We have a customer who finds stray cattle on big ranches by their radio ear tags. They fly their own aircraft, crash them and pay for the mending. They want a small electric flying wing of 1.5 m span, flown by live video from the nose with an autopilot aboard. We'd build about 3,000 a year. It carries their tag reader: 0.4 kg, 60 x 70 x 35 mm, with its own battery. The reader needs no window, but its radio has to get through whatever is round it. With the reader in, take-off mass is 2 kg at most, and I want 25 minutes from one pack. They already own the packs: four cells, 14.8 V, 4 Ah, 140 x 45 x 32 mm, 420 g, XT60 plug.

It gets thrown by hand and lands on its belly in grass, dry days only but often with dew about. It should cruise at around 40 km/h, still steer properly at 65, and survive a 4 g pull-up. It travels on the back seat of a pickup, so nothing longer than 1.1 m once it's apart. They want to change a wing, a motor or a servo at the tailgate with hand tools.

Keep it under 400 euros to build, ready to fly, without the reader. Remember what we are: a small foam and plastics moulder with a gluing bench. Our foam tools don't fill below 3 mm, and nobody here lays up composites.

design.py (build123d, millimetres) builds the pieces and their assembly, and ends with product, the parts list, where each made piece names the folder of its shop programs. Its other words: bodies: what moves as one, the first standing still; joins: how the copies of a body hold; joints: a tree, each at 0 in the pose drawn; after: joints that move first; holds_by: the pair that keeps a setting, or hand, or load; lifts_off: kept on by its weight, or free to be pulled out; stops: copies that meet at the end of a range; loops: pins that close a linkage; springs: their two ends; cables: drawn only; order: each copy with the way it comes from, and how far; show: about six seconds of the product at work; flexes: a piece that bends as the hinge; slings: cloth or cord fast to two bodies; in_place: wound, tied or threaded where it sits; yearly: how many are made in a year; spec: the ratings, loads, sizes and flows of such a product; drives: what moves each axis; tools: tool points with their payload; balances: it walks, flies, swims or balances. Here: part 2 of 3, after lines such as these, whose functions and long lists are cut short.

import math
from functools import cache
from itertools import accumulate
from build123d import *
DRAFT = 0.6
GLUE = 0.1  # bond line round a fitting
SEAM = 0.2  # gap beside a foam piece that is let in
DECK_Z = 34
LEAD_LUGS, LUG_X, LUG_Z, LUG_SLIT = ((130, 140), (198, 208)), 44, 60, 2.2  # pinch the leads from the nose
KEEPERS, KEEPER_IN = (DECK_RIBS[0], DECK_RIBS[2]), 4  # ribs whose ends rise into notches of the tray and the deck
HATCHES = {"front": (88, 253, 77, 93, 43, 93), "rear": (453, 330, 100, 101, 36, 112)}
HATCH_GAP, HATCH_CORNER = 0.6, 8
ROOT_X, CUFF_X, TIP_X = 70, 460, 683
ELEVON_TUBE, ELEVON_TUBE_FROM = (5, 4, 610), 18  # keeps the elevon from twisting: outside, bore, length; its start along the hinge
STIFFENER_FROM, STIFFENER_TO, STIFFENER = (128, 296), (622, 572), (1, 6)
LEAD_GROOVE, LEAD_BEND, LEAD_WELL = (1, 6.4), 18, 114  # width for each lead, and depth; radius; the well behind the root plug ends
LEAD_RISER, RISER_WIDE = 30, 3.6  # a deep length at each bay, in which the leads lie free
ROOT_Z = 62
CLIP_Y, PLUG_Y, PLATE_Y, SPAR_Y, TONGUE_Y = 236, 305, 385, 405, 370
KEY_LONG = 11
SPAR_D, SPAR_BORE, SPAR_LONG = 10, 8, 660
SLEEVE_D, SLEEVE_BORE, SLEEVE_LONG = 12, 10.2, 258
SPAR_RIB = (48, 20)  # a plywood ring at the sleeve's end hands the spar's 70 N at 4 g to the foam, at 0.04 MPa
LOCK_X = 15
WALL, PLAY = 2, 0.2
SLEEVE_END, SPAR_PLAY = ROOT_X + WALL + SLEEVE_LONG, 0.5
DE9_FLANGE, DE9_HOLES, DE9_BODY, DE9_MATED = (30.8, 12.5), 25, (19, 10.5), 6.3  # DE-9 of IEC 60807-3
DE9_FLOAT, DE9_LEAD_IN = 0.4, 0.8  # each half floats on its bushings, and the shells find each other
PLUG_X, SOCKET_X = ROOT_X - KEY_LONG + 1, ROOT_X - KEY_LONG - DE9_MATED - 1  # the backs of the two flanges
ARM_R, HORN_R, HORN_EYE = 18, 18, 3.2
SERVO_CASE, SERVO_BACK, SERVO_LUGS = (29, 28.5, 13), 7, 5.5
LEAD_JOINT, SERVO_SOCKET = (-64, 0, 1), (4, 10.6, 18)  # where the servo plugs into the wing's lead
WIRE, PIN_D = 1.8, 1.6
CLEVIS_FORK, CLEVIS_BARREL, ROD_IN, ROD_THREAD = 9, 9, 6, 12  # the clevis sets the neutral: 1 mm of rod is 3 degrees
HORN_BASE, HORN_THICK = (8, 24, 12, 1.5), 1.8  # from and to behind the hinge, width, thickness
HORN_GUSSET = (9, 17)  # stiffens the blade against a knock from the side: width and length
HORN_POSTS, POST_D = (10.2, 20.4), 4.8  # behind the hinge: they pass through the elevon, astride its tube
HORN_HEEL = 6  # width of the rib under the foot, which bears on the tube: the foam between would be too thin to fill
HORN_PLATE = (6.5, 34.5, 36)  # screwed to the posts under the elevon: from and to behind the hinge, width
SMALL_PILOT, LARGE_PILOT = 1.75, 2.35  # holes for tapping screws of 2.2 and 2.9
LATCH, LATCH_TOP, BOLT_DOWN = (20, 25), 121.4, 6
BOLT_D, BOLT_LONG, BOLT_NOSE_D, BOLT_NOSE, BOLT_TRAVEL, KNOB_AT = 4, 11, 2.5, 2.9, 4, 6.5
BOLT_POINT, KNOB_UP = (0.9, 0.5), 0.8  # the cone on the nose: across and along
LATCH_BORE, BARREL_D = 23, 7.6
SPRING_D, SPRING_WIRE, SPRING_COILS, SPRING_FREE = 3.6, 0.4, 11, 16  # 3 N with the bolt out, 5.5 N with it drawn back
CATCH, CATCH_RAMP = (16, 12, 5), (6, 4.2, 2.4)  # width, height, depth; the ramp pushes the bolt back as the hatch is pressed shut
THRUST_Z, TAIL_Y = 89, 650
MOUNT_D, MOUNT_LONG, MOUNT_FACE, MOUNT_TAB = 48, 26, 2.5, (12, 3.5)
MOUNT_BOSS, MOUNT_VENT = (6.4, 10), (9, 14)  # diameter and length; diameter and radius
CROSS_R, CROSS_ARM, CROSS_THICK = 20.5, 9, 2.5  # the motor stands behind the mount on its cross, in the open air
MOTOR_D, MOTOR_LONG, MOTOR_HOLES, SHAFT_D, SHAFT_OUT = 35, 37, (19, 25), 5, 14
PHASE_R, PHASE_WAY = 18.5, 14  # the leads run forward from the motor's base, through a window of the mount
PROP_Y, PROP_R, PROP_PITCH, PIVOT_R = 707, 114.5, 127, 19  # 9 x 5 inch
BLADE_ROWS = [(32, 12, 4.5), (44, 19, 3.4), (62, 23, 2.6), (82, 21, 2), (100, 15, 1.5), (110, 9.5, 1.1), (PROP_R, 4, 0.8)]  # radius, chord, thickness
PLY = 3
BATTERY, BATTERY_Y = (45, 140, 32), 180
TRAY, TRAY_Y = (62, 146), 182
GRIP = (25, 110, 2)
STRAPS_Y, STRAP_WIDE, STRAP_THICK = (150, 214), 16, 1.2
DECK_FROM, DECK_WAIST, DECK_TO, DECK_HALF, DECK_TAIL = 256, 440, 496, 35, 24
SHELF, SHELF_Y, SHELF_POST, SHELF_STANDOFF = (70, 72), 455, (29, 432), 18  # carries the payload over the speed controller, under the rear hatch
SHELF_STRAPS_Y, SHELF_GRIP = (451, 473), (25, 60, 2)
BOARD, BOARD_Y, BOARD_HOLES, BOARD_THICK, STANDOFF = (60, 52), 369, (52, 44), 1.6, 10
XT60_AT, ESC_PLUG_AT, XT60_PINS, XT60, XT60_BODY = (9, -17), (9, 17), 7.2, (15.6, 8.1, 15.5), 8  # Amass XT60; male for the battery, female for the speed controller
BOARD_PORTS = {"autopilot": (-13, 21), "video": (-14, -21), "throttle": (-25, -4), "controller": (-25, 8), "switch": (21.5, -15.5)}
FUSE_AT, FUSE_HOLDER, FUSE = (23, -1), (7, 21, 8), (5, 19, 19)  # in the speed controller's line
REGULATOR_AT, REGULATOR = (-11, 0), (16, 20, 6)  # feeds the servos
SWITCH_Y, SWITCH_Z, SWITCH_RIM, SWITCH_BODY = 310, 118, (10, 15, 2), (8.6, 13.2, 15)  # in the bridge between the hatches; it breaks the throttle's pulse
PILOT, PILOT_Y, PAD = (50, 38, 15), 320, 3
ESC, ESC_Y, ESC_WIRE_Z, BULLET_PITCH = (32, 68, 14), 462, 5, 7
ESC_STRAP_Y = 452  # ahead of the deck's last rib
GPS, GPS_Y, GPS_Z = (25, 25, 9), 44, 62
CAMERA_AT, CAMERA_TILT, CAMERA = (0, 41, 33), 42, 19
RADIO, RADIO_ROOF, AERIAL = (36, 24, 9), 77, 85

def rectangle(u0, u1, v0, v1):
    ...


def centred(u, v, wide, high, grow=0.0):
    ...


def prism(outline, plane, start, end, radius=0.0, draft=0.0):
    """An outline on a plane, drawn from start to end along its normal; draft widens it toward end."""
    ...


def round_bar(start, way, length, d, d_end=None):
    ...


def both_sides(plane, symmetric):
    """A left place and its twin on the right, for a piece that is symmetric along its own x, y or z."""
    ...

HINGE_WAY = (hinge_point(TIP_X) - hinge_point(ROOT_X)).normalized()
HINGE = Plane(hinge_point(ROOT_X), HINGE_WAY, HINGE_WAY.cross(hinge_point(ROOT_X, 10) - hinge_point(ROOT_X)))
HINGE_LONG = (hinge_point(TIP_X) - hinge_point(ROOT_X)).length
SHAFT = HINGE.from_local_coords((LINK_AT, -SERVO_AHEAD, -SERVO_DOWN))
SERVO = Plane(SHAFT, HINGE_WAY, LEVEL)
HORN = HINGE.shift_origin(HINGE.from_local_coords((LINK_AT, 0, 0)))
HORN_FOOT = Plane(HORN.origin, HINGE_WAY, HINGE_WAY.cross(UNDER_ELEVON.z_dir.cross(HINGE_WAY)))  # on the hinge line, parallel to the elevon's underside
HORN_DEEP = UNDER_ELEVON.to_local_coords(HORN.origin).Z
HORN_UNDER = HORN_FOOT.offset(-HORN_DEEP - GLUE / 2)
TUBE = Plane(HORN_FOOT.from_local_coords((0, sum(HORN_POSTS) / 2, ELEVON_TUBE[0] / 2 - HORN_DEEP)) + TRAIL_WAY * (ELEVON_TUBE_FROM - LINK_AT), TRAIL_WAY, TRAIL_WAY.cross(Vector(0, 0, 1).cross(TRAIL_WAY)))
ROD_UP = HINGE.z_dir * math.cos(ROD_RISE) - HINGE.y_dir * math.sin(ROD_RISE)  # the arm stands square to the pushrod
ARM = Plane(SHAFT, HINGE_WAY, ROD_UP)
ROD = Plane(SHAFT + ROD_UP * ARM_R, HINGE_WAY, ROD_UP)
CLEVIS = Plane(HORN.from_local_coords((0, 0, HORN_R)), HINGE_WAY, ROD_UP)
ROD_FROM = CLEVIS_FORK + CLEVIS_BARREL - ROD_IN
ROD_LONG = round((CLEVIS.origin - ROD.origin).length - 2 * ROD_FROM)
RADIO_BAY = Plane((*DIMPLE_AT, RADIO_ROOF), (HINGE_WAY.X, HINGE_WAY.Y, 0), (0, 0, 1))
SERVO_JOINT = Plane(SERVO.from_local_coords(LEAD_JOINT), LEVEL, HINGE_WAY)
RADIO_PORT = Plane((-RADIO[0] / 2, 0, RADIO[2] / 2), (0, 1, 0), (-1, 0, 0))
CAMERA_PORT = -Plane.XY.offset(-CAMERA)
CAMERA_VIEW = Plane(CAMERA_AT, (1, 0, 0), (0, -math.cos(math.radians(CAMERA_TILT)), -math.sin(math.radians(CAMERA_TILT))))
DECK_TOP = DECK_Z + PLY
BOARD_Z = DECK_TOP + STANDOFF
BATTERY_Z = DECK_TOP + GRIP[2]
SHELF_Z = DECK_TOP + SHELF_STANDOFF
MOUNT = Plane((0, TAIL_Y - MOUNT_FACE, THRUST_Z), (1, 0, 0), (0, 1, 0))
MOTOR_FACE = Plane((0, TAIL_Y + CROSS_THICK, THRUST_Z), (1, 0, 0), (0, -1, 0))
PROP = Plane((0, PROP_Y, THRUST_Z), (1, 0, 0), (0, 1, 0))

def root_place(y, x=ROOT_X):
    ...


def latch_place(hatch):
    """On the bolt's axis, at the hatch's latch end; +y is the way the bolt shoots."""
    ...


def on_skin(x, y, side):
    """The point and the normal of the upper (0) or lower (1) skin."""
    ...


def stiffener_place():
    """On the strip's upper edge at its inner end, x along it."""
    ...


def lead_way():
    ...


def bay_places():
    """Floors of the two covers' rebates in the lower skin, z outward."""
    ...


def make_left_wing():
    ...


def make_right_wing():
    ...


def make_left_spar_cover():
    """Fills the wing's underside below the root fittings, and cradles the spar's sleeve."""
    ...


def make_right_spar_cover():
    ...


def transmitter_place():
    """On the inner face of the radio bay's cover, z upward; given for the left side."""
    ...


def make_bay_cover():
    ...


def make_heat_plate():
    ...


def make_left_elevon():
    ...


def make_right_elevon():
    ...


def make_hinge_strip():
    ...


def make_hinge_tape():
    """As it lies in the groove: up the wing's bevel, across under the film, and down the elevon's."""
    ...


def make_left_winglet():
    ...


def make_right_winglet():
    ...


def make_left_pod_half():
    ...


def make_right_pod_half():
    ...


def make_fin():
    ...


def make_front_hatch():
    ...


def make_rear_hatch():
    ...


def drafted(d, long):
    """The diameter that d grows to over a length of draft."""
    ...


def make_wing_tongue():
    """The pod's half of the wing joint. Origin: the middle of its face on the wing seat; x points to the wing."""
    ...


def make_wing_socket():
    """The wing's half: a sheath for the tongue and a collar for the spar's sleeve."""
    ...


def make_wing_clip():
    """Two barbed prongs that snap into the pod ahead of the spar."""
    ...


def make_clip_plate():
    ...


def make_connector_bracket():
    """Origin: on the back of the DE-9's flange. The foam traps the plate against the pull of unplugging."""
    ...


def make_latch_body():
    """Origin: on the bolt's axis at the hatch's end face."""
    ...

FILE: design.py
def make_latch_bolt():
    """Along z, with the shoulder at z = 0 and a tapped cross hole along y for the knob."""
    r, nose, tip = BOLT_D / 2, BOLT_NOSE_D / 2, BOLT_NOSE + 1
    with BuildPart() as bolt:
        with BuildSketch(Plane.XZ):
            Polygon((0, -BOLT_LONG), (r, -BOLT_LONG), (r, -0.3), (r - 0.3, 0), (nose, 0), (nose, tip - BOLT_POINT[1]), (nose - BOLT_POINT[0], tip), (0, tip), align=None)
        revolve()
        with Locations(Plane.XZ.shift_origin((0, 0, 1 - KNOB_AT))):
            Cylinder(1, 2 * BOLT_D, mode=Mode.SUBTRACT)  # M2
    return bolt.part


SPRING_FITTED = LATCH_BORE - BOLT_LONG - 1


def make_latch_spring():
    with BuildPart() as spring:
        with BuildSketch():
            Circle(SPRING_D / 2)
            Circle(SPRING_D / 2 - SPRING_WIRE, mode=Mode.SUBTRACT)
        extrude(amount=SPRING_FITTED)
    return spring.part


def catch_ramp(wall=0.0):
    """The wedge that is cut from the catch's upper edge, or the same with a wall round it."""
    wide, high, deep = CATCH_RAMP
    return prism([(0, BOLT_DOWN - high - wall * high / deep), (deep + wall, BOLT_DOWN), (0, BOLT_DOWN)], Plane.YZ, -wide / 2 - wall, wide / 2 + wall)


def catch_hollow():
    with BuildPart() as hollow:
        add(prism(centred(0, BOLT_DOWN - CATCH[1] / 2, *CATCH[:2], -1.8), Plane.XZ, -1.8, -CATCH[2], 0.8, 1))
        fillet(hollow.edges().group_by(Axis.Y)[0], 0.5)
        add(catch_ramp(1.6), mode=Mode.SUBTRACT)
    return hollow.part


def make_latch_catch():
    """A cup on the bridge. Origin: on the bolt's axis at its face; the bolt comes from -y."""
    wide, high, deep = CATCH
    with BuildPart() as catch:
        add(prism(centred(0, BOLT_DOWN - high / 2, wide, high, -0.05), Plane.XZ, 0, -deep, 1, DRAFT))
        add(catch_hollow(), mode=Mode.SUBTRACT)
        add(catch_ramp(), mode=Mode.SUBTRACT)
        add(round_bar((0, 0, 0), (0, 1, 0), 1.8, BOLT_NOSE_D + 0.7, BOLT_NOSE_D + 0.4), mode=Mode.SUBTRACT)
    return catch.part


def horn_pilots():
    return [round_bar((0, y, -HORN_DEEP - GLUE / 2), (0, 0, 1), 5.2, SMALL_PILOT) for y in HORN_POSTS]


def make_horn():
    """Origin: on the hinge line, x along it; z is square to the elevon's underside, and the foot lies in its upper skin."""
    start, end, wide, thick = HORN_BASE
    aft = HORN_FOOT.to_local_coords(HORN.origin + HORN.y_dir)
    side, top = Plane((0, 0, 0), (0, aft.Y, aft.Z), (1, 0, 0)), Plane((0, 0, 0), (1, 0, 0), (0, -aft.Z, aft.Y))
    with BuildPart() as horn:
        with BuildSketch(side):
            Polygon(*rectangle(start, end, -thick, 0), align=None)
        extrude(amount=wide / 2, both=True, taper=DRAFT)
        with BuildSketch(top.offset(-thick)) as plan:
            Polygon(*rectangle(-wide / 2, wide / 2, start - 1, end), align=None)
            fillet(plan.vertices().group_by(Axis.Y)[-1], wide / 2 - 0.5)
        extrude(amount=thick, mode=Mode.INTERSECT)
        with BuildSketch(side):
            Polygon((start + 1, -0.5), (end - 3, -0.5), (2.2, HORN_R + 2), (-2.6, HORN_R - 1.5), align=None)
            with Locations((0, HORN_R)):
                Circle(HORN_EYE)
                Circle(PIN_D / 2 + 0.05, mode=Mode.SUBTRACT)
        extrude(amount=HORN_THICK / 2, both=True)
        foot = side.from_local_coords((start + 4, -thick / 2))
        with BuildSketch(Plane(foot, (1, 0, 0), Vector(1, 0, 0).cross(side.from_local_coords((0, HORN_R)) - foot))):
            Polygon((-HORN_GUSSET[0] / 2, 0), (HORN_GUSSET[0] / 2, 0), (0, HORN_GUSSET[1]), align=None)
        extrude(amount=thick / 2, both=True)
        for y in HORN_POSTS:
            add(round_bar((0, y, -HORN_DEEP - GLUE / 2), (0, 0, 1), HORN_DEEP + y * aft.Z / aft.Y - thick / 2, POST_D))
        fore, rear = (sum(HORN_POSTS) / 2 + way * HORN_HEEL / 2 for way in (-1, 1))
        bearing = ELEVON_TUBE[0] - HORN_DEEP + GLUE / 2
        heel = [(fore, bearing), (rear, bearing), (rear, rear * aft.Z / aft.Y - thick / 2), (fore, fore * aft.Z / aft.Y - thick / 2)]
        add(prism(heel, Plane.YZ, GLUE - wide / 2, wide / 2 - GLUE))
        add(horn_pilots(), mode=Mode.SUBTRACT)
    return horn.part


def make_horn_plate():
    """Origin: under the hinge line, in the face that is glued to the elevon and its tube."""
    start, end, wide = HORN_PLATE
    with BuildPart() as plate:
        with BuildSketch():
            with Locations((0, (start + end) / 2)):
                RectangleRounded(wide, end - start, 4)
            with Locations(*[(0, y) for y in HORN_POSTS]):
                Circle(1.2, mode=Mode.SUBTRACT)
        extrude(amount=-WALL)
        chamfer(plate.faces().sort_by(Axis.Z)[0].outer_wire().edges(), 0.8)
    return plate.part


def diagonal(radii):
    """Four places on the diagonals, at these radii in turn."""
    return [(r * math.cos(math.radians(45 + 90 * k)), r * math.sin(math.radians(45 + 90 * k))) for k, r in enumerate(radii * 2)]


def motor_holes():
    return diagonal([pitch / 2 for pitch in MOTOR_HOLES])


def cross_holes():
    return diagonal([CROSS_R, CROSS_R])


def mount_hollow():
    inside, deep = MOUNT_D - 2 * WALL, MOUNT_LONG - MOUNT_FACE
    d, long = MOUNT_BOSS
    with BuildPart() as hollow:
        add(round_bar((0, 0, 0), (0, 0, -1), deep, inside, inside + 2 * deep * math.tan(math.radians(1))))
        fillet(hollow.edges().group_by(Axis.Z)[-1], WALL / 2)
        add([round_bar((x, y, MOUNT_FACE - long), (0, 0, 1), long, d, drafted(d, long)) for x, y in cross_holes()], mode=Mode.SUBTRACT)
    return hollow.part


def make_motor_mount():
    """A cup that closes the tail. Origin: on the motor's axis, inside its face; z points aft and y down."""
    rim, (vent, vent_r) = MOUNT_FACE - MOUNT_LONG, MOUNT_VENT
    with BuildPart() as mount:
        with BuildSketch(Plane.XY.offset(MOUNT_FACE)):
            Circle(MOUNT_D / 2)
        extrude(amount=-MOUNT_LONG, taper=-1)
        fillet(mount.edges().group_by(Axis.Z)[-1], 1.5)
        with BuildSketch(Plane.XY.offset(rim)):
            Rectangle(MOUNT_D + 2 * MOUNT_TAB[1], MOUNT_TAB[0])  # tabs that the foam traps
        extrude(amount=2.5)
        add(mount_hollow(), mode=Mode.SUBTRACT)
        with BuildSketch():
            Circle(5.5)
            with PolarLocations(vent_r, 3, 180, 270):
                Circle(vent / 2)  # the cabin's air leaves here
            with Locations((0, PHASE_R - 3.3)):
                RectangleRounded(PHASE_WAY, 10.4, 2.5)
        extrude(amount=MOUNT_FACE, mode=Mode.SUBTRACT)
        add([round_bar((x, y, MOUNT_FACE), (0, 0, -1), MOUNT_BOSS[1] - WALL, LARGE_PILOT) for x, y in cross_holes()], mode=Mode.SUBTRACT)
    return mount.part


# ---------------------------------------------------------------- cut pieces

def make_pushrod():
    """Straight wire along y, with M2 rolled on each end."""
    with BuildPart() as rod:
        with BuildSketch(Plane.XZ):
            Circle(WIRE / 2)
        extrude(amount=-ROD_LONG)
        add([round_bar((0, y, 0), (0, 1, 0), ROD_THREAD, 2) for y in (0, ROD_LONG - ROD_THREAD)])
    return rod.part


def tube(outside, bore, long):
    with BuildPart() as part:
        with BuildSketch(Plane.YZ):
            Circle(outside / 2)
            Circle(bore / 2, mode=Mode.SUBTRACT)
        extrude(amount=long)
    return part.part


def make_spar_sleeve():
    return tube(SLEEVE_D, SLEEVE_BORE, SLEEVE_LONG)


POD_SLEEVE_LONG = 2 * (ROOT_X - 3) - SPAR_PLAY


def make_pod_sleeve():
    """Leads the spar across the cabin, from one tongue's boss into the other's."""
    return tube(SLEEVE_D, SLEEVE_BORE, POD_SLEEVE_LONG)


def spar_rib_outline():
    with BuildSketch() as rib:
        RectangleRounded(*SPAR_RIB, 2)
        Circle(SLEEVE_D / 2 + GLUE, mode=Mode.SUBTRACT)
    return rib.sketch


def make_spar_rib():
    with BuildPart() as rib:
        extrude(spar_rib_outline(), amount=PLY)
    return rib.part


def keeper_notches(keeper, half, middle=0):
    """Corners of the two notches by which a plate sits on a rib's keepers."""
    start, end = (y - middle for y in keeper)
    return [rectangle(*sorted((side * (half - KEEPER_IN - SEAM), side * (half + 1))), start + 2 - SEAM, end - 2 + SEAM) for side in (1, -1)]


def battery_tray_outline():
    with BuildSketch() as tray:
        RectangleRounded(*TRAY, 5)
        with Locations(*[(side * (BATTERY[0] / 2 + 1), y - TRAY_Y) for side in (1, -1) for y in STRAPS_Y]):
            SlotOverall(STRAP_WIDE + 6, 4, rotation=90, mode=Mode.SUBTRACT)
        for corners in keeper_notches(KEEPERS[0], TRAY[0] / 2, TRAY_Y):
            Polygon(*corners, align=None, mode=Mode.SUBTRACT)
    return tray.sketch


def make_battery_tray():
    with BuildPart() as tray:
        extrude(battery_tray_outline(), amount=PLY)
    return tray.part


def board_holes():
    return [(sx * BOARD_HOLES[0] / 2, sy * BOARD_HOLES[1] / 2) for sx in (1, -1) for sy in (1, -1)]


def shelf_holes():
    return [(side * SHELF_POST[0], SHELF_POST[1]) for side in (1, -1)]


def deck_holes():
    return [(x, BOARD_Y + y) for x, y in board_holes()] + shelf_holes()


def deck_outline():
    with BuildSketch() as deck:
        Polygon((-DECK_HALF, DECK_FROM), (DECK_HALF, DECK_FROM), (DECK_HALF, DECK_WAIST), (DECK_TAIL, DECK_TO), (-DECK_TAIL, DECK_TO), (-DECK_HALF, DECK_WAIST), align=None)
        fillet(deck.vertices(), 4)
        for corners in keeper_notches(KEEPERS[1], DECK_HALF):
            Polygon(*corners, align=None, mode=Mode.SUBTRACT)
        with Locations(*deck_holes()):
            Circle(1.7, mode=Mode.SUBTRACT)
        with Locations((0, BOARD_Y)):
            RectangleRounded(38, 52, 6, mode=Mode.SUBTRACT)
        with Locations((0, DECK_FROM + 25)):
            RectangleRounded(48, 28, 6, mode=Mode.SUBTRACT)
        with Locations(*[(side * (ESC[0] / 2 + 1), ESC_STRAP_Y) for side in (1, -1)]):
            SlotOverall(STRAP_WIDE + 6, 4, rotation=90, mode=Mode.SUBTRACT)
    return deck.sketch


def make_deck():
    with BuildPart() as deck:
        extrude(deck_outline(), amount=PLY)
    return deck.part


def shelf_outline():
    with BuildSketch() as shelf:
        RectangleRounded(*SHELF, 3)
        with Locations(*[(x, y - SHELF_Y) for x, y in shelf_holes()]):
            Circle(1.7, mode=Mode.SUBTRACT)
        with Locations(*[(side * SHELF[0] / 2, y - SHELF_Y) for side in (1, -1) for y in SHELF_STRAPS_Y]):
            RectangleRounded(2 * KEEPER_IN, STRAP_WIDE + 2, 0.5, mode=Mode.SUBTRACT)
    return shelf.sketch


def make_payload_shelf():
    with BuildPart() as shelf:
        extrude(shelf_outline(), amount=PLY)
    return shelf.part


def make_power_board():
    with BuildPart() as board:
        with BuildSketch():
            RectangleRounded(*BOARD, 3)
            with Locations(*board_holes()):
                Circle(1.6, mode=Mode.SUBTRACT)
            with Locations(XT60_AT, ESC_PLUG_AT):
                with GridLocations(XT60_PINS, 0, 2, 1):
                    Circle(2.25, mode=Mode.SUBTRACT)
        extrude(amount=BOARD_THICK)
    return board.part


# ---------------------------------------------------------------- bought pieces

def block(size, radius):
    """A boxed unit that stands on z = 0."""
    with BuildPart() as unit:
        with BuildSketch():
            RectangleRounded(*size[:2], radius)
        extrude(amount=size[2])
    return unit.part


def make_spar():
    with BuildPart() as spar:
        add(tube(SPAR_D, SPAR_BORE, SPAR_LONG))
        chamfer(spar.edges().filter_by(GeomType.CIRCLE).group_by(SortBy.RADIUS)[-1], 0.5)
    return spar.part


def make_stiffener():
    with BuildPart() as strip:
        Box(stiffener_place()[1], *STIFFENER, align=(Align.MIN, Align.CENTER, Align.MAX))
    return strip.part


def screw(d, long, head_d, head_high, key):
    with BuildPart() as part:
        Cylinder(head_d / 2, head_high, align=(Align.CENTER, Align.CENTER, Align.MIN))
        fillet(part.edges().group_by(Axis.Z)[-1], head_high * 0.3)
        Cylinder(d / 2, long, align=(Align.CENTER, Align.CENTER, Align.MAX))
        with BuildSketch(Plane.XY.offset(head_high)):
            RegularPolygon(key / 2, 6, major_radius=False)
        extrude(amount=-head_high * 0.55, mode=Mode.SUBTRACT)
    return part.part


def cap_screw(long):
    return screw(3, long, 5.5, 3, 2.5)


def tapping_screw(d, long, head_d, head_high):
    with BuildPart() as part:
        with BuildSketch(Plane.XZ):
            Polygon((0, -long), (d / 10, -long), (d / 2, 0.8 * d - long), (d / 2, 0), (head_d / 2, 0), (head_d / 2, 0.58 * head_high), (head_d / 3, head_high), (0, head_high), align=None)
        revolve()
        with BuildSketch(Plane.XY.offset(head_high)):
            Rectangle(d, d / 4)
            Rectangle(d / 4, d)
        extrude(amount=-head_high / 2, mode=Mode.SUBTRACT)
    return part.part


def make_motor_screw():
    """Countersunk, M3 x 8."""
    with BuildPart() as part:
        with BuildSketch(Plane.XZ):
            Polygon((0, 0), (0, -8), (1.5, -8), (1.5, -1.86), (3.36, 0), align=None)
        revolve()
        with BuildSketch():
            RegularPolygon(1, 6, major_radius=False)
        extrude(amount=-1.3, mode=Mode.SUBTRACT)
    return part.part


def ring(outside, bore, high):
    with BuildPart() as part:
        with BuildSketch():
            Circle(outside / 2)
            Circle(bore / 2, mode=Mode.SUBTRACT)
        extrude(amount=high)
    return part.part


def make_lock_nut():
    with BuildPart() as nut:
        with BuildSketch():
            RegularPolygon(2.75, 6, major_radius=False)
        extrude(amount=2.4)
        Cylinder(2.6, 4, align=(Align.CENTER, Align.CENTER, Align.MIN))
        Cylinder(1.5, 8, mode=Mode.SUBTRACT)
    return nut.part


def make_clevis_nut():
    with BuildPart() as nut:
        with BuildSketch():
            RegularPolygon(2, 6, major_radius=False)
            Circle(1, mode=Mode.SUBTRACT)
        extrude(amount=1.6)
    return nut.part


def make_insert():
    with BuildPart() as insert:
        with Locations((0, 0, -3)):
            add(ring(4, 3, 3))
    return insert.part


def make_servo():
    """Origin: on the output's axis in the middle of the arm; the case lies toward -x."""
    long, wide, thick = SERVO_CASE
    with BuildPart() as case:
        add(prism(rectangle(SERVO_BACK - wide, SERVO_BACK, -thick / 2, thick / 2), Plane.YZ, -4 - long, -4, 1))
        add(prism(rectangle(SERVO_BACK - wide - SERVO_LUGS, SERVO_BACK + SERVO_LUGS, -thick / 2, thick / 2), Plane.YZ, -13, -11, 1))
        add(round_bar((-4, 0, 0), (1, 0, 0), 1.5, 12))
        add(round_bar((-4, -8, 0), (1, 0, 0), 1.5, 6))
        for y in (SERVO_BACK + 3, SERVO_BACK - wide - 3):
            add(round_bar((-14, y, 0), (1, 0, 0), 4, 2), mode=Mode.SUBTRACT)
        add(round_bar((-10, 0, 0), (1, 0, 0), 8, 4.9), mode=Mode.SUBTRACT)
    return case.part


def make_servo_arm():
    with BuildPart() as arm:
        with BuildSketch(Plane.YZ):
            Polygon((-3.4, 0), (3.4, 0), (2.2, ARM_R), (-2.2, ARM_R), align=None)
            with Locations((0, ARM_R)):
                Circle(2.2)
                Circle(PIN_D / 2 + 0.05, mode=Mode.SUBTRACT)  # drilled out for the clevis's pin
            with Locations((0, ARM_R - 3.5), (0, ARM_R - 7)):
                Circle(0.65, mode=Mode.SUBTRACT)
        extrude(amount=0.8, both=True)
        add(round_bar((-2.4, 0, 0), (1, 0, 0), 3.4, 7))
        add(round_bar((-9.9, 0, 0), (1, 0, 0), 12.3, 4.8))
    return arm.part


def make_clevis():
    """Origin: on its pin; the barrel points to -y."""
    with BuildPart() as clevis:
        with BuildSketch(Plane.YZ):
            with Locations((-CLEVIS_FORK / 2, 0)):
                SlotCenterToCenter(CLEVIS_FORK, 4.4)
        extrude(amount=2.6, both=True)
        add(round_bar((0, -CLEVIS_FORK, 0), (0, -1, 0), CLEVIS_BARREL, 4.2))
        Box(HORN_THICK + PLAY, 2 * CLEVIS_FORK - 2, 6, mode=Mode.SUBTRACT)
        add(round_bar((-3, 0, 0), (1, 0, 0), 6, PIN_D), mode=Mode.SUBTRACT)
        add(round_bar((0, -CLEVIS_FORK, 0), (0, -1, 0), CLEVIS_BARREL, 2), mode=Mode.SUBTRACT)
    return clevis.part


def de9_shape(grow):
    with BuildSketch(Plane.YZ) as shape:
        Trapezoid(17.6 + 2 * grow, 8.2 + 2 * grow, 80, rotation=180)
        fillet(shape.vertices(), 2.2 + grow)
    return shape.sketch


def de9_pins():
    return [(2.77 * k, 1.42) for k in range(-2, 3)] + [(2.77 * (k + 0.5), -1.42) for k in range(-2, 2)]


def de9_back(way):
    """Flange, insulator and solder cups, from x = 0 toward way."""
    with BuildPart() as back:
        with BuildSketch(Plane.YZ):
            RectangleRounded(*DE9_FLANGE, 1)
            with GridLocations(DE9_HOLES, 0, 2, 1):
                Circle(1.15, mode=Mode.SUBTRACT)  # the float bushings' bores
        extrude(amount=way)
        add(prism(centred(0, 0, *DE9_BODY), Plane.YZ, way, way * 5.5, 2))
        with BuildSketch(Plane.YZ.offset(way * 5.5)):
            with Locations(*de9_pins()):
                Circle(0.8)
        extrude(amount=way * 3.5)
    return back.part


def make_root_plug():
    with BuildPart() as plug:
        add(de9_back(1))
        extrude(de9_shape(0.45) - de9_shape(0.05), amount=6, dir=(-1, 0, 0))
        with BuildSketch(Plane.YZ):
            with Locations(*de9_pins()):
                Circle(0.5)
        extrude(amount=-5)
    return plug.part


def make_root_socket():
    with BuildPart() as socket:
        add(de9_back(-1))
        extrude(de9_shape(0), amount=DE9_MATED - 0.1, dir=(1, 0, 0))
        chamfer(socket.faces().sort_by(Axis.X)[-1].edges(), DE9_LEAD_IN)
        with BuildSketch(Plane.YZ.offset(0.5)):
            with Locations(*de9_pins()):
                Circle(0.5)
        extrude(amount=DE9_MATED, mode=Mode.SUBTRACT)
    return socket.part


MOTOR_BEARINGS = (-5, -28)  # where each begins, from the motor's face


def make_motor_stator():
    """Base, bearing tube and twelve wound teeth. Origin: the middle of the mounting face; the motor lies toward -z."""
    with BuildPart() as stator:
        with BuildSketch(Plane.XZ):
            Polygon((5.5, 0), (MOTOR_D / 2 - 1.5, 0), (MOTOR_D / 2, -1.5), (MOTOR_D / 2, -6), (7, -6), (7, -28), (5.5, -28), (5.5, -23), (4.6, -23), (4.6, -5), (5.5, -5), align=None)
        revolve()
        with BuildSketch(Plane.XY.offset(-10)):
            with PolarLocations(10.3, 12):
                Rectangle(7, 2)
            with PolarLocations(13.3, 12):
                Rectangle(1.2, 5.4)
        extrude(amount=-16)
        with BuildSketch(Plane.XY.offset(-8)):
            with PolarLocations(10.2, 12):
                Rectangle(4.4, 3.8)  # windings
        extrude(amount=-20)
        add(prism(rectangle(-5.3, 5.3, -PHASE_R - 1.9, 1.5 - MOTOR_D / 2), Plane.XY, -6, -1))  # the three leads leave here
        with BuildSketch():
            with PolarLocations(12.5, 4):
                Circle(3)
            with Locations(*motor_holes()):
                Circle(1.5)
        extrude(amount=-6, mode=Mode.SUBTRACT)
    return stator.part


def make_motor_rotor():
    """Bell, fourteen magnets and shaft, with the clip that keeps it in; the shaft stands out of the bell."""
    r, shaft, end = MOTOR_D / 2, SHAFT_D / 2, -MOTOR_LONG - SHAFT_OUT
    with BuildPart() as rotor:
        with BuildSketch(Plane.XZ):
            Polygon((0, 1.7), (shaft, 1.7), (shaft, 0.7), (3.4, 0.7), (3.4, 0), (shaft, 0), (shaft, -28), (3.4, -28), (3.4, -30), (r - 1.5, -30),
                    (r - 1.5, -7), (r, -7), (r, -31), (r - 4, -34), (5, -34), (5, -MOTOR_LONG), (shaft, -MOTOR_LONG), (shaft, end + 0.3), (shaft - 0.3, end), (0, end), align=None)
        revolve()
        with BuildSketch(Plane.XY.offset(-10)):
            with PolarLocations(r - 2.2, 14):
                Rectangle(1.8, 5)
        extrude(amount=-16)
        with BuildSketch(Plane.XY.offset(-29)):
            with PolarLocations(10, 6):
                Circle(3.2)
        extrude(amount=-6, mode=Mode.SUBTRACT)
        with Locations(*[(side * (SHAFT_FLAT + 1), 0, end) for side in (1, -1)]):
            Box(2, SHAFT_D, 24, mode=Mode.SUBTRACT)  # flats for the set screws
    return rotor.part


def make_motor_cross():
    """The cross that is sold with the motor. Origin: as the stator's; it lies toward +z."""
    with BuildPart() as cross:
        with BuildSketch():
            for turn in (45, -45):
                SlotOverall(2 * CROSS_R + 7, CROSS_ARM, rotation=turn)
            Circle(8)
            Circle(4.5, mode=Mode.SUBTRACT)
            with Locations(*cross_holes(), *motor_holes()):
                Circle(1.6, mode=Mode.SUBTRACT)
        extrude(amount=CROSS_THICK)
        with Locations(*[(x, y, CROSS_THICK) for x, y in motor_holes()]):
            CounterSinkHole(1.6, 3.36, CROSS_THICK, 90)
    return cross.part


YOKE = (2 * PIVOT_R + 10, 14, 11)  # along the blades, along the pivots, along the shaft
BLADE_ROOT = 8
ADAPTER_FROM, SET_SCREW_AT, SHAFT_FLAT = -16, -12, 2.2


def make_prop_adapter():
    """A hub with two set screws and an M8 stud. Origin: the middle of the yoke; z points aft."""
    floor = MOTOR_FACE.origin.Y + MOTOR_LONG + SHAFT_OUT - PROP_Y
    with BuildPart() as adapter:
        with BuildSketch(Plane.XZ):
            Polygon((SHAFT_D / 2, ADAPTER_FROM), (7, ADAPTER_FROM), (7, -8), (9, -7), (9, -YOKE[2] / 2), (4, -YOKE[2] / 2), (4, 14), (0, 14), (0, floor), (SHAFT_D / 2, floor), align=None)
        revolve()
        add(round_bar((-8, 0, SET_SCREW_AT), (1, 0, 0), 16, 3), mode=Mode.SUBTRACT)
    return adapter.part


def make_set_screw():
    with BuildPart() as part:
        Cylinder(1.5, 4, align=(Align.CENTER, Align.CENTER, Align.MAX))
        with BuildSketch():
            RegularPolygon(0.75, 6, major_radius=False)
        extrude(amount=-2, mode=Mode.SUBTRACT)
    return part.part


def make_prop_yoke():
    long, wide, deep = YOKE
    with BuildPart() as yoke:
        with BuildSketch(Plane.XZ):
            RectangleRounded(long, deep, 2)
            with GridLocations(2 * PIVOT_R, 0, 2, 1):
                Circle(1.55, mode=Mode.SUBTRACT)
        extrude(amount=wide / 2, both=True)
        Cylinder(4.05, deep, mode=Mode.SUBTRACT)
        with BuildSketch(Plane.XZ):
            Polygon(*rectangle(PIVOT_R - 4.2, long, -4.1, deep), align=None)
            mirror(about=Plane.YZ)
        extrude(amount=BLADE_ROOT / 2 + 0.05, both=True, mode=Mode.SUBTRACT)
    return yoke.part


def make_spinner():
    start = YOKE[2] / 2
    with BuildPart() as spinner:
        with BuildSketch(Plane.XZ):
            with BuildLine():
                Polyline((0, start + 24), (0, 16), (4, 16), (4, start), (8, start), (8, start + 6))
                Spline((8, start + 6), (5.8, start + 17), (0, start + 24), tangents=((0, 1), (-1, 0.3)))
            make_face()
        revolve()
        add(round_bar((-10, 0, start + 14), (1, 0, 0), 20, 2.5), mode=Mode.SUBTRACT)
    return spinner.part


def make_blade():
    """Origin: on its pivot, which lies along y; it reaches out along x and pushes air toward +z."""
    with BuildPart() as blade:
        with BuildSketch(Plane.YZ.offset(7)):
            Ellipse(BLADE_ROOT / 2 - 0.2, 3.6)
        for r, chord, thick in BLADE_ROWS:
            with BuildSketch(Plane.YZ.offset(r - PIVOT_R)):
                Ellipse(chord / 2, thick / 2, rotation=-math.degrees(math.atan(PROP_PITCH / (2 * math.pi * r))))
        loft()
        with BuildSketch(Plane.XZ):
            Circle(4.1)
            Polygon(*rectangle(0, 7, -4.1, 4.1), align=None)
            Circle(1.55, mode=Mode.SUBTRACT)
        extrude(amount=BLADE_ROOT / 2, both=True)
    return blade.part


def make_battery():
    with BuildPart() as pack:
        with BuildSketch(Plane.XZ):
            with Locations((0, BATTERY[2] / 2)):
                RectangleRounded(BATTERY[0], BATTERY[2], 3)
        extrude(amount=BATTERY[1] / 2, both=True)
    return pack.part


def make_strap():
    """Round the battery and, through the slots, under the tray."""
    under = PLY + GRIP[2]
    with BuildPart() as strap:
        with BuildSketch(Plane.XZ):
            with Locations((0, (BATTERY[2] - under) / 2)):
                RectangleRounded(BATTERY[0] + 2 * STRAP_THICK, BATTERY[2] + under + 2 * STRAP_THICK, 3 + STRAP_THICK)
                RectangleRounded(BATTERY[0], BATTERY[2] + under, 3, mode=Mode.SUBTRACT)
        extrude(amount=STRAP_WIDE / 2, both=True)
    return strap.part


def make_payload_strap():
    """Closed round the empty shelf and its grip."""
    wide, high = SHELF[0] - 2 * KEEPER_IN, PLY + SHELF_GRIP[2]
    with BuildPart() as strap:
        with BuildSketch(Plane.XZ):
            with Locations((0, high / 2)):
                RectangleRounded(wide + 2 * STRAP_THICK, high + 2 * STRAP_THICK, STRAP_THICK)
                Rectangle(wide, high, mode=Mode.SUBTRACT)
        extrude(amount=STRAP_WIDE / 2, both=True)
    return strap.part


def make_controller_strap():
    """Round the speed controller and, through the slots, under the deck."""
    with BuildPart() as strap:
        with BuildSketch(Plane.XZ):
            with Locations((0, (ESC[2] - PLY) / 2)):
                RectangleRounded(ESC[0] + 2 * STRAP_THICK, ESC[2] + PLY + 2 * STRAP_THICK, STRAP_THICK)
                Rectangle(ESC[0], ESC[2] + PLY, mode=Mode.SUBTRACT)
        extrude(amount=STRAP_WIDE / 2, both=True)
    return strap.part


def make_motor_fuse():
    """A blade fuse in its holder, which stands on the power board."""
    with BuildPart() as fuse:
        add(block(FUSE_HOLDER, 0.5))
        add(block(FUSE, 0.5))
    return fuse.part


def make_throttle_switch():
    """A rocker switch. Origin: in the middle of its rim's underside."""
    rim, half = SWITCH_RIM[2], SWITCH_RIM[1] / 2 - 2
    with BuildPart() as switch:
        add(block(SWITCH_RIM, 1))
        add(prism(centred(0, 0, *SWITCH_BODY[:2]), Plane.XY, rim / 2, -SWITCH_BODY[2]))
        add(prism([(-half, rim / 2), (half, rim / 2), (half, rim + 2), (0, rim + 0.5), (-half, rim + 0.3)], Plane.YZ, -3, 3))
    return switch.part


def make_standoff(long):
    with BuildPart() as standoff:
        with BuildSketch():
            RegularPolygon(2.75, 6, major_radius=False)
            Circle(1.5, mode=Mode.SUBTRACT)
        extrude(amount=long)
    return standoff.part


def xt60_shape(inset):
    """The keyed outline: two corners are cut off."""
    with BuildSketch() as shape:
        Rectangle(XT60[0] - 2 * inset, XT60[1] - 2 * inset)
        chamfer(shape.vertices().group_by(Axis.X)[0], 2.4 - 0.6 * inset)
    return shape.sketch


def xt60_pins(d, start, end):
    return [round_bar((side * XT60_PINS / 2, 0, start), (0, 0, end - start), abs(end - start), d) for side in (1, -1)]


def xt60_male(way):
    """A shroud round two pins, which opens along way in z."""
    with BuildPart() as male:
        extrude(xt60_shape(0), amount=way * XT60[2])
        extrude(xt60_shape(0.8).moved(Pos(0, 0, way * XT60[2])), amount=-way * 7.5, mode=Mode.SUBTRACT)
        add(xt60_pins(3.5, way, way * (XT60[2] - 1)))
    return male.part


def xt60_female(way):
    """Origin: on its shoulder; the nose points along way in z."""
    with BuildPart() as female:
        extrude(xt60_shape(0), amount=-way * XT60_BODY)
        extrude(xt60_shape(0.78), amount=way * 7.4)
        add(xt60_pins(3.5, 0, way * 8), mode=Mode.SUBTRACT)
    return female.part


def make_battery_socket():
    with BuildPart() as socket:
        add(xt60_male(1))
        add(xt60_pins(4.3, 0, -3))
    return socket.part


def make_battery_plug():
    return xt60_female(-1)


def make_controller_socket():
    with BuildPart() as socket:
        add(xt60_female(1))
        add(xt60_pins(4.3, -XT60_BODY, -XT60_BODY - 3))
    return socket.part


def make_controller_plug():
    return xt60_male(-1)


SIGNAL_PLUG, SERVO_PLUG, PLUG_GRIP = (9, 4, 6), (2.6, 8, 14), 0.04
SIGNAL_IN, SERVO_IN, BULLET = 4, 8, (3.5, 7, 5, 10)  # how deep the plugs sit; the bullet's pin and its sleeve
PILOT_PORTS = {"GPS": (-16, -6), "power": (-4, -6), "receiver": (18, -6)}
PILOT_OUTPUTS = {"left servo": (5, 11), "throttle": (0, 11), "right servo": (-5, 11)}


def port(plane, plug, deep):
    """A plug's socket in a face whose normal points outward."""
    return prism(centred(0, 0, *plug[:2], -PLUG_GRIP / 2), plane, 0, -deep, 0.4)


def make_autopilot():
    with BuildPart() as pilot:
        add(block(PILOT, 3))
        for places, plug, deep in ((PILOT_PORTS, SIGNAL_PLUG, SIGNAL_IN), (PILOT_OUTPUTS, SERVO_PLUG, SERVO_IN)):
            add([port(Plane((x, y, PILOT[2])), plug, deep) for x, y in places.values()], mode=Mode.SUBTRACT)
    return pilot.part


def make_servo_socket():
    with BuildPart() as socket:
        add(block(SERVO_SOCKET, 0.4))
        add(port(Plane.XY.offset(SERVO_SOCKET[2]), SERVO_PLUG, SERVO_IN), mode=Mode.SUBTRACT)
    return socket.part


def bullet_places():
    return [Plane((k * BULLET_PITCH, ESC[1] / 2, ESC_WIRE_Z), (1, 0, 0), (0, 1, 0)) for k in (-1, 0, 1)]


def make_speed_controller():
    wide, long, high = ESC
    with BuildPart() as esc:
        add(block((wide, long, high - 4), 3))
        with BuildSketch(Plane.XY.offset(high - 4)):
            with GridLocations(4, 0, 7, 1):
                Rectangle(1.5, long - 24)  # heat sink
        extrude(amount=4)
        add([round_bar(place.origin, -place.z_dir, BULLET[1], BULLET[0] - PLUG_GRIP) for place in bullet_places()], mode=Mode.SUBTRACT)
    return esc.part


def make_motor_plug():
    pin, deep, sleeve, long = BULLET
    with BuildPart() as plug:
        Cylinder(pin / 2, deep, align=(Align.CENTER, Align.CENTER, Align.MAX))
        chamfer(plug.edges().group_by(Axis.Z)[0], 0.5)
        Cylinder(sleeve / 2, long, align=(Align.CENTER, Align.CENTER, Align.MIN))
    return plug.part


def make_radio():
    """The receiver or the video transmitter, with its aerial along x."""
    with BuildPart() as radio:
        add(block(RADIO, 1.5))
        add(round_bar((RADIO[0] / 2, 0, RADIO[2] / 2), (1, 0, 0), AERIAL, 1.6))
        add(port(RADIO_PORT, SIGNAL_PLUG, SIGNAL_IN), mode=Mode.SUBTRACT)
    return radio.part


def make_camera():
    """Origin: the middle of the case's front; it looks along z."""
    with BuildPart() as camera:
        Box(CAMERA, CAMERA, CAMERA, align=(Align.CENTER, Align.CENTER, Align.MAX))
        Cylinder(7, 9, align=(Align.CENTER, Align.CENTER, Align.MIN))
        with Locations((0, 0, 9)):
            Cylinder(5.5, 1.6, mode=Mode.SUBTRACT)
        add(port(CAMERA_PORT, SIGNAL_PLUG, SIGNAL_IN), mode=Mode.SUBTRACT)
    return camera.part


# ---------------------------------------------------------------- assembly

if __name__ == "__main__":
    hatches = [latch_place(name).location for name in HATCHES]
    roots = lambda y, x=ROOT_X, symmetric="z": both_sides(root_place(y, x), symmetric)
    locks = lambda z, up: [Plane((side * (ROOT_X + LOCK_X), TONGUE_Y, ROOT_Z + z), z_dir=(0, 0, up)).location for side in (1, -1)]
    blades = [PROP.location * Rot(0, 0, turn) * Pos(PIVOT_R, 0, 0) for turn in (0, 180)]
    board = Pos(0, BOARD_Y, BOARD_Z)
    pilot = Pos(0, PILOT_Y, DECK_TOP + PAD)
    esc = Pos(0, ESC_Y, DECK_TOP)
    servo_joints = both_sides(SERVO_JOINT, "y")
    servo_bays, radio_bays = (both_sides(bay, "x") for bay in bay_places())
    radios = [RADIO_BAY.offset(-RADIO[2]).location, both_sides(transmitter_place(), "y")[1]]
    brackets = [*roots(PLUG_Y, PLUG_X), *both_sides(Plane((SOCKET_X, PLUG_Y, ROOT_Z), (-1, 0, 0), (0, 0, 1)), "z")]
    hinges = both_sides(HINGE.shift_origin(HINGE.from_local_coords((HINGE_LONG / 2, 0, 0))), "x")
    under_horns = both_sides(HORN_UNDER, "x")
    small_screw = tapping_screw(2.2, 6.5, 4.2, 1.8)
    signal_ports = [*(pilot * Pos(x, y, PILOT[2]) for x, y in PILOT_PORTS.values()), *(place * RADIO_PORT.location for place in radios), CAMERA_VIEW.location * CAMERA_PORT.location]
    servo_ports = [*(pilot * Pos(x, y, PILOT[2]) for x, y in PILOT_OUTPUTS.values()), *(place * Pos(0, 0, SERVO_SOCKET[2]) for place in servo_joints)]
    clevises = [place for end in (CLEVIS, Plane(ROD.origin, HINGE_WAY, -ROD_UP)) for place in both_sides(end, "z")]
    tongue, socket, clip, clip_plate, sleeve = make_wing_tongue(), make_wing_socket(), make_wing_clip(), make_clip_plate(), make_spar_sleeve()
    latch, bolt, spring, catch, blade = make_latch_body(), make_latch_bolt(), make_latch_spring(), make_latch_catch(), make_blade()
    servo, arm, rod, clevis, horn = make_servo(), make_servo_arm(), make_pushrod(), make_clevis(), make_horn()

    nut, cover, strip, stiffener = make_lock_nut(), make_bay_cover(), make_hinge_strip(), make_stiffener()
    assembly = Compound(children=[
        Pos() * make_left_pod_half(),  # Left pod half-1
        Pos() * make_right_pod_half(),  # Right pod half-1
        Pos() * make_fin(),  # Fin-1
        Pos() * make_front_hatch(),  # Front hatch-1
        Pos() * make_rear_hatch(),  # Rear hatch-1
        *[place * latch for place in hatches],  # Latch body
        *[place * Pos(0, -1, 0) * Rot(-90, 0, 0) * bolt for place in hatches],  # Latch bolt
        *[place * Pos(0, -LATCH_BORE, 0) * Rot(-90, 0, 0) * spring for place in hatches],  # Latch spring
        *[place * Pos(0, -KNOB_AT, BOLT_DOWN + KNOB_UP) * screw(2, 8, 3.8, 2, 1.5) for place in hatches],  # Latch knob
        *[place * Pos(0, HATCH_GAP, 0) * catch for place in hatches],  # Latch catch
        Pos() * make_left_wing(),  # Left wing-1
        Pos() * make_right_wing(),  # Right wing-1
        Pos() * make_left_spar_cover(),  # Left spar cover-1
        Pos() * make_right_spar_cover(),  # Right spar cover-1
        Pos() * make_left_winglet(),  # Left winglet-1
        Pos() * make_right_winglet(),  # Right winglet-1
        Pos() * make_left_elevon(),  # Left elevon-1
        Pos() * make_right_elevon(),  # Right elevon-1
        *[place * strip for place in hinges],  # Hinge strip
        *[place * make_hinge_tape() for place in hinges],  # Hinge tape
        *[place * tube(*ELEVON_TUBE) for place in both_sides(TUBE, "y")],  # Elevon tube
        *[place * stiffener for place in both_sides(stiffener_place()[0], "y")],  # Stiffener
        *[place * cover for place in (*servo_bays, radio_bays[0])],  # Bay cover
        radio_bays[1] * make_heat_plate(),  # Heat plate-1
        Pos(-SPAR_LONG / 2, SPAR_Y, ROOT_Z) * make_spar(),  # Spar-1
        *[place * sleeve for place in roots(SPAR_Y, ROOT_X + WALL)],  # Spar sleeve
        *[place * Plane.YZ.location * make_spar_rib() for place in roots(SPAR_Y, SLEEVE_END - PLY)],  # Spar rib
        Pos(-POD_SLEEVE_LONG / 2, SPAR_Y, ROOT_Z) * make_pod_sleeve(),  # Pod sleeve-1
        *[place * tongue for place in roots(PLATE_Y)],  # Wing tongue
        *[place * socket for place in roots(PLATE_Y)],  # Wing socket
        *[place * make_insert() for place in locks(1.5, 1)],  # Tongue insert
        *[place * cap_screw(6) for place in locks(-4.06, -1)],  # Wing lock screw
        *[place * clip for place in roots(CLIP_Y)],  # Wing clip
        *[place * clip_plate for place in roots(CLIP_Y)],  # Clip plate
        *[place * make_root_plug() for place in roots(PLUG_Y, ROOT_X - KEY_LONG, "y")],  # Root plug
        *[place * make_root_socket() for place in roots(PLUG_Y, ROOT_X - KEY_LONG - DE9_MATED, "y")],  # Root socket
        *[place * make_connector_bracket() for place in brackets],  # Connector bracket
        *[place * Pos(-1, side * DE9_HOLES / 2, 0) * Rot(0, -90, 0) * small_screw for place in brackets for side in (1, -1)],  # Connector screw
        *[place * servo for place in both_sides(SERVO, "z")],  # Servo
        *[place * arm for place in both_sides(ARM, "y")],  # Servo arm
        *[place * Pos(0, ROD_FROM, 0) * rod for place in both_sides(ROD, "z")],  # Pushrod
        *[place * clevis for place in clevises],  # Clevis
        *[place * Pos(2.6, 0, 0) * Rot(0, 90, 0) * screw(PIN_D, 5, 3, 1.6, 1.5) for place in clevises],  # Clevis pin
        *[place * Pos(0, -CLEVIS_FORK - CLEVIS_BARREL, 0) * Rot(90, 0, 0) * make_clevis_nut() for place in clevises],  # Clevis nut
        *[place * make_servo_socket() for place in servo_joints],  # Servo socket
        *[place * horn for place in both_sides(HORN_FOOT, "x")],  # Horn
        *[place * make_horn_plate() for place in under_horns],  # Horn plate
        *[place * Pos(0, y, -WALL) * Rot(180, 0, 0) * small_screw for y in HORN_POSTS for place in under_horns],  # Horn screw
        MOUNT.location * make_motor_mount(),  # Motor mount-1
        MOTOR_FACE.location * make_motor_cross(),  # Motor cross-1
        MOTOR_FACE.location * make_motor_stator(),  # Motor stator-1
        MOTOR_FACE.location * make_motor_rotor(),  # Motor rotor-1
        *[MOTOR_FACE.location * Pos(0, 0, z) * ring(11, 7, 5) for z in MOTOR_BEARINGS],  # Motor bearing outer ring
        *[MOTOR_FACE.location * Pos(0, 0, z) * ring(6.9, SHAFT_D, 5) for z in MOTOR_BEARINGS],  # Motor bearing inner ring
        *[MOTOR_FACE.location * Pos(x, y, CROSS_THICK) * make_motor_screw() for x, y in motor_holes()],  # Motor screw with thread lock
        *[MOTOR_FACE.location * Pos(x, y, 0) * Rot(180, 0, 0) * tapping_screw(2.9, 9.5, 5.5, 2.4) for x, y in cross_holes()],  # Mount screw
        PROP.location * make_prop_adapter(),  # Propeller adapter-1
        *[PROP.location * Pos(side * (SHAFT_FLAT + 4), 0, SET_SCREW_AT) * Rot(0, 90 * side, 0) * make_set_screw() for side in (1, -1)],  # Adapter set screw with thread lock
        PROP.location * make_prop_yoke(),  # Propeller yoke-1
        PROP.location * make_spinner(),  # Spinner nut-1
        *[place * blade for place in blades],  # Propeller blade
        *[place * Rot(90, 0, 0) * Pos(0, 0, YOKE[1] / 2) * cap_screw(20) for place in blades],  # Blade pivot
        *[place * Rot(-90, 0, 0) * Pos(0, 0, YOKE[1] / 2) * nut for place in blades],  # Pivot nut
        Pos(0, TRAY_Y, DECK_Z) * make_battery_tray(),  # Battery tray-1
        Pos(0, TRAY_Y, DECK_TOP) * block(GRIP, 2),  # Battery grip-1
        Pos(0, BATTERY_Y, BATTERY_Z) * make_battery(),  # Battery-1
        *[Pos(0, y, BATTERY_Z) * make_strap() for y in STRAPS_Y],  # Battery strap
        Pos(0, 0, DECK_Z) * make_deck(),  # Deck-1
        board * make_power_board(),  # Power board-1
        *[board * Pos(x, y, -STANDOFF) * make_standoff(STANDOFF) for x, y in board_holes()],  # Standoff
        *[board * Pos(x, y, BOARD_THICK) * cap_screw(6) for x, y in board_holes()],  # Board screw
        *[Pos(x, y, DECK_Z - 0.5) * ring(7, 3.2, 0.5) for x, y in deck_holes()],  # Deck washer
        *[Pos(x, y, DECK_Z - 0.5) * Rot(180, 0, 0) * cap_screw(8) for x, y in deck_holes()],  # Deck screw
        *[Pos(x, y, DECK_TOP) * make_standoff(SHELF_STANDOFF) for x, y in shelf_holes()],  # Shelf standoff
        Pos(0, SHELF_Y, SHELF_Z) * make_payload_shelf(),  # Payload shelf-1
        *[Pos(x, y, SHELF_Z + PLY) * screw(3, 8, 5.7, 1.65, 2) for x, y in shelf_holes()],  # Shelf screw
        Pos(0, SHELF_Y, SHELF_Z + PLY) * block(SHELF_GRIP, 2),  # Payload grip-1
        *[Pos(0, y, SHELF_Z) * make_payload_strap() for y in SHELF_STRAPS_Y],  # Payload strap
        board * Pos(*XT60_AT, BOARD_THICK) * make_battery_socket(),  # Battery socket-1
        board * Pos(*XT60_AT, BOARD_THICK + XT60[2]) * make_battery_plug(),  # Battery plug-1
        board * Pos(*ESC_PLUG_AT, BOARD_THICK + XT60_BODY) * make_controller_socket(),  # Controller socket-1
        board * Pos(*ESC_PLUG_AT, BOARD_THICK + XT60_BODY + XT60[2]) * make_controller_plug(),  # Controller plug-1
        Pos(0, PILOT_Y, DECK_TOP) * block((PILOT[0] - 4, PILOT[1] - 6, PAD), 3),  # Autopilot pad-1
        pilot * make_autopilot(),  # Autopilot-1
        *[place * Pos(0, 0, -SIGNAL_IN) * block(SIGNAL_PLUG, 0.4) for place in signal_ports],  # Signal plug
        *[place * Pos(0, 0, -SERVO_IN) * block(SERVO_PLUG, 0.4) for place in servo_ports],  # Servo plug
        esc * make_speed_controller(),  # Speed controller-1
        Pos(0, ESC_STRAP_Y, DECK_TOP) * make_controller_strap(),  # Controller strap-1
        board * Pos(*FUSE_AT, BOARD_THICK) * make_motor_fuse(),  # Motor fuse-1
        board * Pos(*REGULATOR_AT, BOARD_THICK) * block(REGULATOR, 1),  # Servo regulator-1
        Pos(0, SWITCH_Y, SWITCH_Z) * make_throttle_switch(),  # Throttle switch-1
        *[esc * place.location * make_motor_plug() for place in bullet_places()],  # Motor plug
        Pos(0, GPS_Y, GPS_Z) * block(GPS, 4),  # GPS-1
        CAMERA_VIEW.location * make_camera(),  # Camera-1
        radios[0] * make_radio(),  # Receiver-1
        radios[1] * make_radio(),  # Video transmitter-1
    ])


# ---------------------------------------------------------------- product

SIDES = [("left", "Left", 1, 1), ("right", "Right", 2, -1)]  # name, the same for pieces, number of the copy, sign of x
LATCHES = [("front", "Front", 1), ("rear", "Rear", 2)]
UP, DOWN, AFT, FORE, LEFT, RIGHT = [0, 0, 1], [0, 0, -1], [0, 1, 0], [0, -1, 0], [1, 0, 0], [-1, 0, 0]
SERVO_THROW = 21  # end points in the autopilot: the elevons then go 20 degrees each way
THIN, SERVO_WIRES, SIGNAL_WIRES = 1.2, ["brown", "red", "orange"], ["black", "red", "white"]
DE9_PINOUT = {"servo ground": 2, "6 V": 3, "pulse": 4, "5 V": 6, "signal": 7, "ground": 8, "14.8 V": 9}  # the left connector leaves 9 free
SERVO_LINES, SIGNAL_LINES, VIDEO_LINES = ["servo ground", "6 V", "pulse"], ["ground", "5 V", "signal"], ["ground", "14.8 V", "signal", "5 V"]


def sided(point, sign=1):
    x, y, z = point
    return [round(v, 3) for v in (sign * x, y, z)]


def copies(name, count):
    return [f"{name}-{k + 1}" for k in range(count)]


def put(names, way=None, travel=40):
    return {"put": [names] if isinstance(names, str) else names, **({"from": way, "travel": travel} if way else {})}


def made(folder, material, finish, **more):
    return {"folder": folder, "material": material, "finish": finish, **more}


def foam(folder):
    return made(folder, "foam", "white foam")


def orange(folder, material="ASA"):
    return made(folder, material, "#f4551a plastic")


def unit(name, finish, grams, material="ABS", **more):
    return {"bought": name, "finish": finish, "material": material, "grams": grams, **more}


def thread(male, d, pitch, start, end):
    return {"male": male, "d": d, "pitch": pitch, "from": list(start), "to": list(end)}


def lead(d, colours, points, first, last, across=AFT, sign=1):
    """Wires side by side through points; they leave along first, lying across, and arrive along last. A lead on edge stays upright."""
    points = [Vector(p) for p in points]
    ways = [(b - a).normalized() for a, b in zip(points, points[1:])]
    ways = [Vector(first), *((a + b).normalized() for a, b in zip(ways, ways[1:])), Vector(last)]
    square = lambda side, way: (side - way * side.dot(way)).normalized()
    sides = [square(Vector(UP), way) for way in ways] if across == UP else list(accumulate(ways, square, initial=Vector(across)))[1:]
    return [{"d": d, "finish": f"{colour} rubber",
             "through": [["frame", sided(p + side * d * (k - (len(colours) - 1) / 2), sign), sided(way, sign)] for p, way, side in zip(points, ways, sides)]} for k, colour in enumerate(colours)]


def on_cups(wires, lines, end):
    """Parts a lead at a root connector: at this end each wire goes to the solder cup of its line."""
    for wire, line in zip(wires, lines):
        point, (y, z) = wire["through"][end][1], de9_pins()[DE9_PINOUT[line] - 1]
        point[:] = sided((point[0], PLUG_Y - y * math.copysign(1, point[0]), ROOT_Z + z))
    return wires


def pod_leads():
    on_board = lambda at, high=0: (at[0], BOARD_Y + at[1], BOARD_Z + BOARD_THICK + high)
    on_pilot = lambda at, high: (at[0], PILOT_Y + at[1], DECK_TOP + PAD + PILOT[2] + high)
    socket = lambda name: on_pilot(PILOT_PORTS[name], SIGNAL_PLUG[2] - SIGNAL_IN)
    output = lambda name: on_pilot(PILOT_OUTPUTS[name], SERVO_PLUG[2] - SERVO_IN)
    root = lambda sign: (sign * (ROOT_X - KEY_LONG - DE9_MATED - 9), PLUG_Y, ROOT_Z)
    lugs = lambda up: [(-LUG_X - 2.8, y, LUG_Z + up) for y in (LEAD_LUGS[0][0] - 8, LEAD_LUGS[0][1] + 8, LEAD_LUGS[1][0] - 8, LEAD_LUGS[1][1] + 8)]
    esc_front, esc_rear, esc_z = ESC_Y - ESC[1] / 2, ESC_Y + ESC[1] / 2, DECK_TOP + ESC_WIRE_Z
    leads = []
    for colour, side in (("black", -1), ("red", 1)):
        pin, outlet = (on_board((x + side * XT60_PINS / 2, y), XT60[2] + XT60_BODY) for x, y in (XT60_AT, ESC_PLUG_AT))
        leads += lead(4.5, [colour], [(pin[0], BATTERY_Y + BATTERY[1] / 2, BATTERY_Z + 27), *((pin[0], y, z) for y, z in ((304, 75), (319, 87), (333, 91), (346.5, 85.5))), pin], AFT, DOWN, LEFT)
        leads += lead(4.5, [colour], [outlet, *((pin[0], y, z) for y, z in ((390, 82), (400, 86), (410, 82), (414, 72), (414, 56), (418, 46))), (pin[0], esc_front, esc_z)], UP, AFT, LEFT)
    for colour, k in (("black", -1), ("red", 0), ("yellow", 1)):
        # The loop in the tail lets the speed controller be drawn to the hatch, where its plugs are pulled
        way = [(x + 3.4 * k, y, z) for x, y, z in ((0, 526, 50), (4, 536, 76), (8, 556, 96), (6, 580, 92), (2, 602, 76))]
        way += [(3.4 * k, y, THRUST_Z - PHASE_R) for y in (TAIL_Y - MOUNT_LONG, MOTOR_FACE.origin.Y + 1)]
        leads += lead(3.4, [colour], [(k * BULLET_PITCH, esc_rear + BULLET[3], esc_z), *way], AFT, AFT, LEFT)
    for name, _, _, sign in SIDES:
        leads += on_cups(lead(THIN, SERVO_WIRES, [output(f"{name} servo"), (sign * 14, 327, 70), (sign * 28, 312, 65), root(sign)], UP, (sign, 0, 0)), SERVO_LINES, -1)
    # The throttle's lead brings the servos' 6 V to the autopilot and takes the pulse to the board, which passes it through the switch to the speed controller
    leads += lead(THIN, SIGNAL_WIRES, [output("throttle"), (-7, 340, 72), (-22, 354, 66), on_board(BOARD_PORTS["throttle"], 4)], UP, DOWN)
    leads += lead(THIN, ["white", "white"], [on_board(BOARD_PORTS["switch"], 4), (21, 344, 76), (18, 326, 94), (8, 314, 94), (0, SWITCH_Y, SWITCH_Z - SWITCH_BODY[2])], UP, UP, LEFT)
    leads += lead(THIN, ["black", "white"], [on_board(BOARD_PORTS["controller"], 4), (-25, 388, 58), (-25, 402, 50), (-11, esc_front, esc_z)], UP, AFT, LEFT)
    leads += on_cups(lead(THIN, SIGNAL_WIRES, [socket("receiver"), (24, 307, 65), root(1)], UP, LEFT, LEFT), SIGNAL_LINES, -1)
    leads += lead(THIN, ["red", "red", "white", "yellow", "black", "black"], [on_board(BOARD_PORTS["autopilot"], 4), (-12, 374, 72), (-5, 330, 79), socket("power")], UP, DOWN, LEFT)
    leads += on_cups(lead(THIN, ["black", "red"], [on_board(BOARD_PORTS["video"], 4), (-20, 341, 62), (-27, 312, 61), root(-1)], UP, RIGHT, LEFT), VIDEO_LINES, -1)
    camera = CAMERA_VIEW.from_local_coords((0, 0, SIGNAL_IN - SIGNAL_PLUG[2] - CAMERA))
    leads += on_cups(lead(THIN, ["black", "red", "yellow"], [camera, (-14, 76, 56), *lugs(-0.6), (-33, 266, 61), (-29, 293, 61), root(-1)], -CAMERA_VIEW.z_dir, RIGHT, LEFT), SIGNAL_LINES, -1)
    gps = (0, GPS_Y + GPS[1] / 2, GPS_Z + 4)
    return leads + lead(THIN, ["black", "red", "white", "green"], [gps, (-16, 80, 64), *lugs(0.6), (-30, 262, 68), (-18, 305, 68), socket("GPS")], AFT, DOWN, LEFT)


def wing_leads(sign):
    """Two flat leads, on edge and side by side in the groove; the servo's rises out of it first."""
    way, count = lead_way(), 56
    places = [(way @ (k / count), way % (k / count)) for k in range(2, count)]

    def groove(beside, until):
        points = [p + along.cross(Vector(UP)) * beside * THIN / 2 * (p.X < SHAFT.X) for p, along in places if p.X < until]
        inside = [(x, PLUG_Y - beside * THIN / 2, z) for x, z in ((PLUG_X + 8, ROOT_Z), (86, ROOT_Z), (102, 57), (LEAD_WELL, 47))]
        return inside + [(p.X, p.Y, on_skin(round(p.X), round(p.Y), 1)[0].Z + LEAD_GROOVE[1] - 2.5) for p in points]

    joint = lambda along: SERVO_JOINT.offset(along).origin
    plug_end, servo = SERVO_SOCKET[2] + SERVO_PLUG[2] - SERVO_IN, -LEAD_JOINT[0] - SERVO_CASE[0] - 4
    radio = RADIO_BAY.offset(-RADIO[2]) if sign > 0 else transmitter_place()
    socket = radio.from_local_coords((SIGNAL_IN - SIGNAL_PLUG[2] - RADIO[0] / 2, 0, RADIO[2] / 2))
    radio_wires, radio_lines = (SIGNAL_WIRES, SIGNAL_LINES) if sign > 0 else (["black", "red", "yellow", "orange"], VIDEO_LINES)
    return [
        *on_cups(lead(THIN, SERVO_WIRES, [*groove(1, joint(-LEAD_RISER).X + 4), joint(0)], LEFT, HINGE_WAY, UP, sign), SERVO_LINES, 0),
        *lead(THIN, SERVO_WIRES, [joint(plug_end), joint(servo)], HINGE_WAY, HINGE_WAY, AFT, sign),
        *on_cups(lead(THIN, radio_wires, [*groove(-1, socket.X - LEAD_RISER + 4), socket], LEFT, radio.x_dir, UP, sign), radio_lines, 0),
    ]
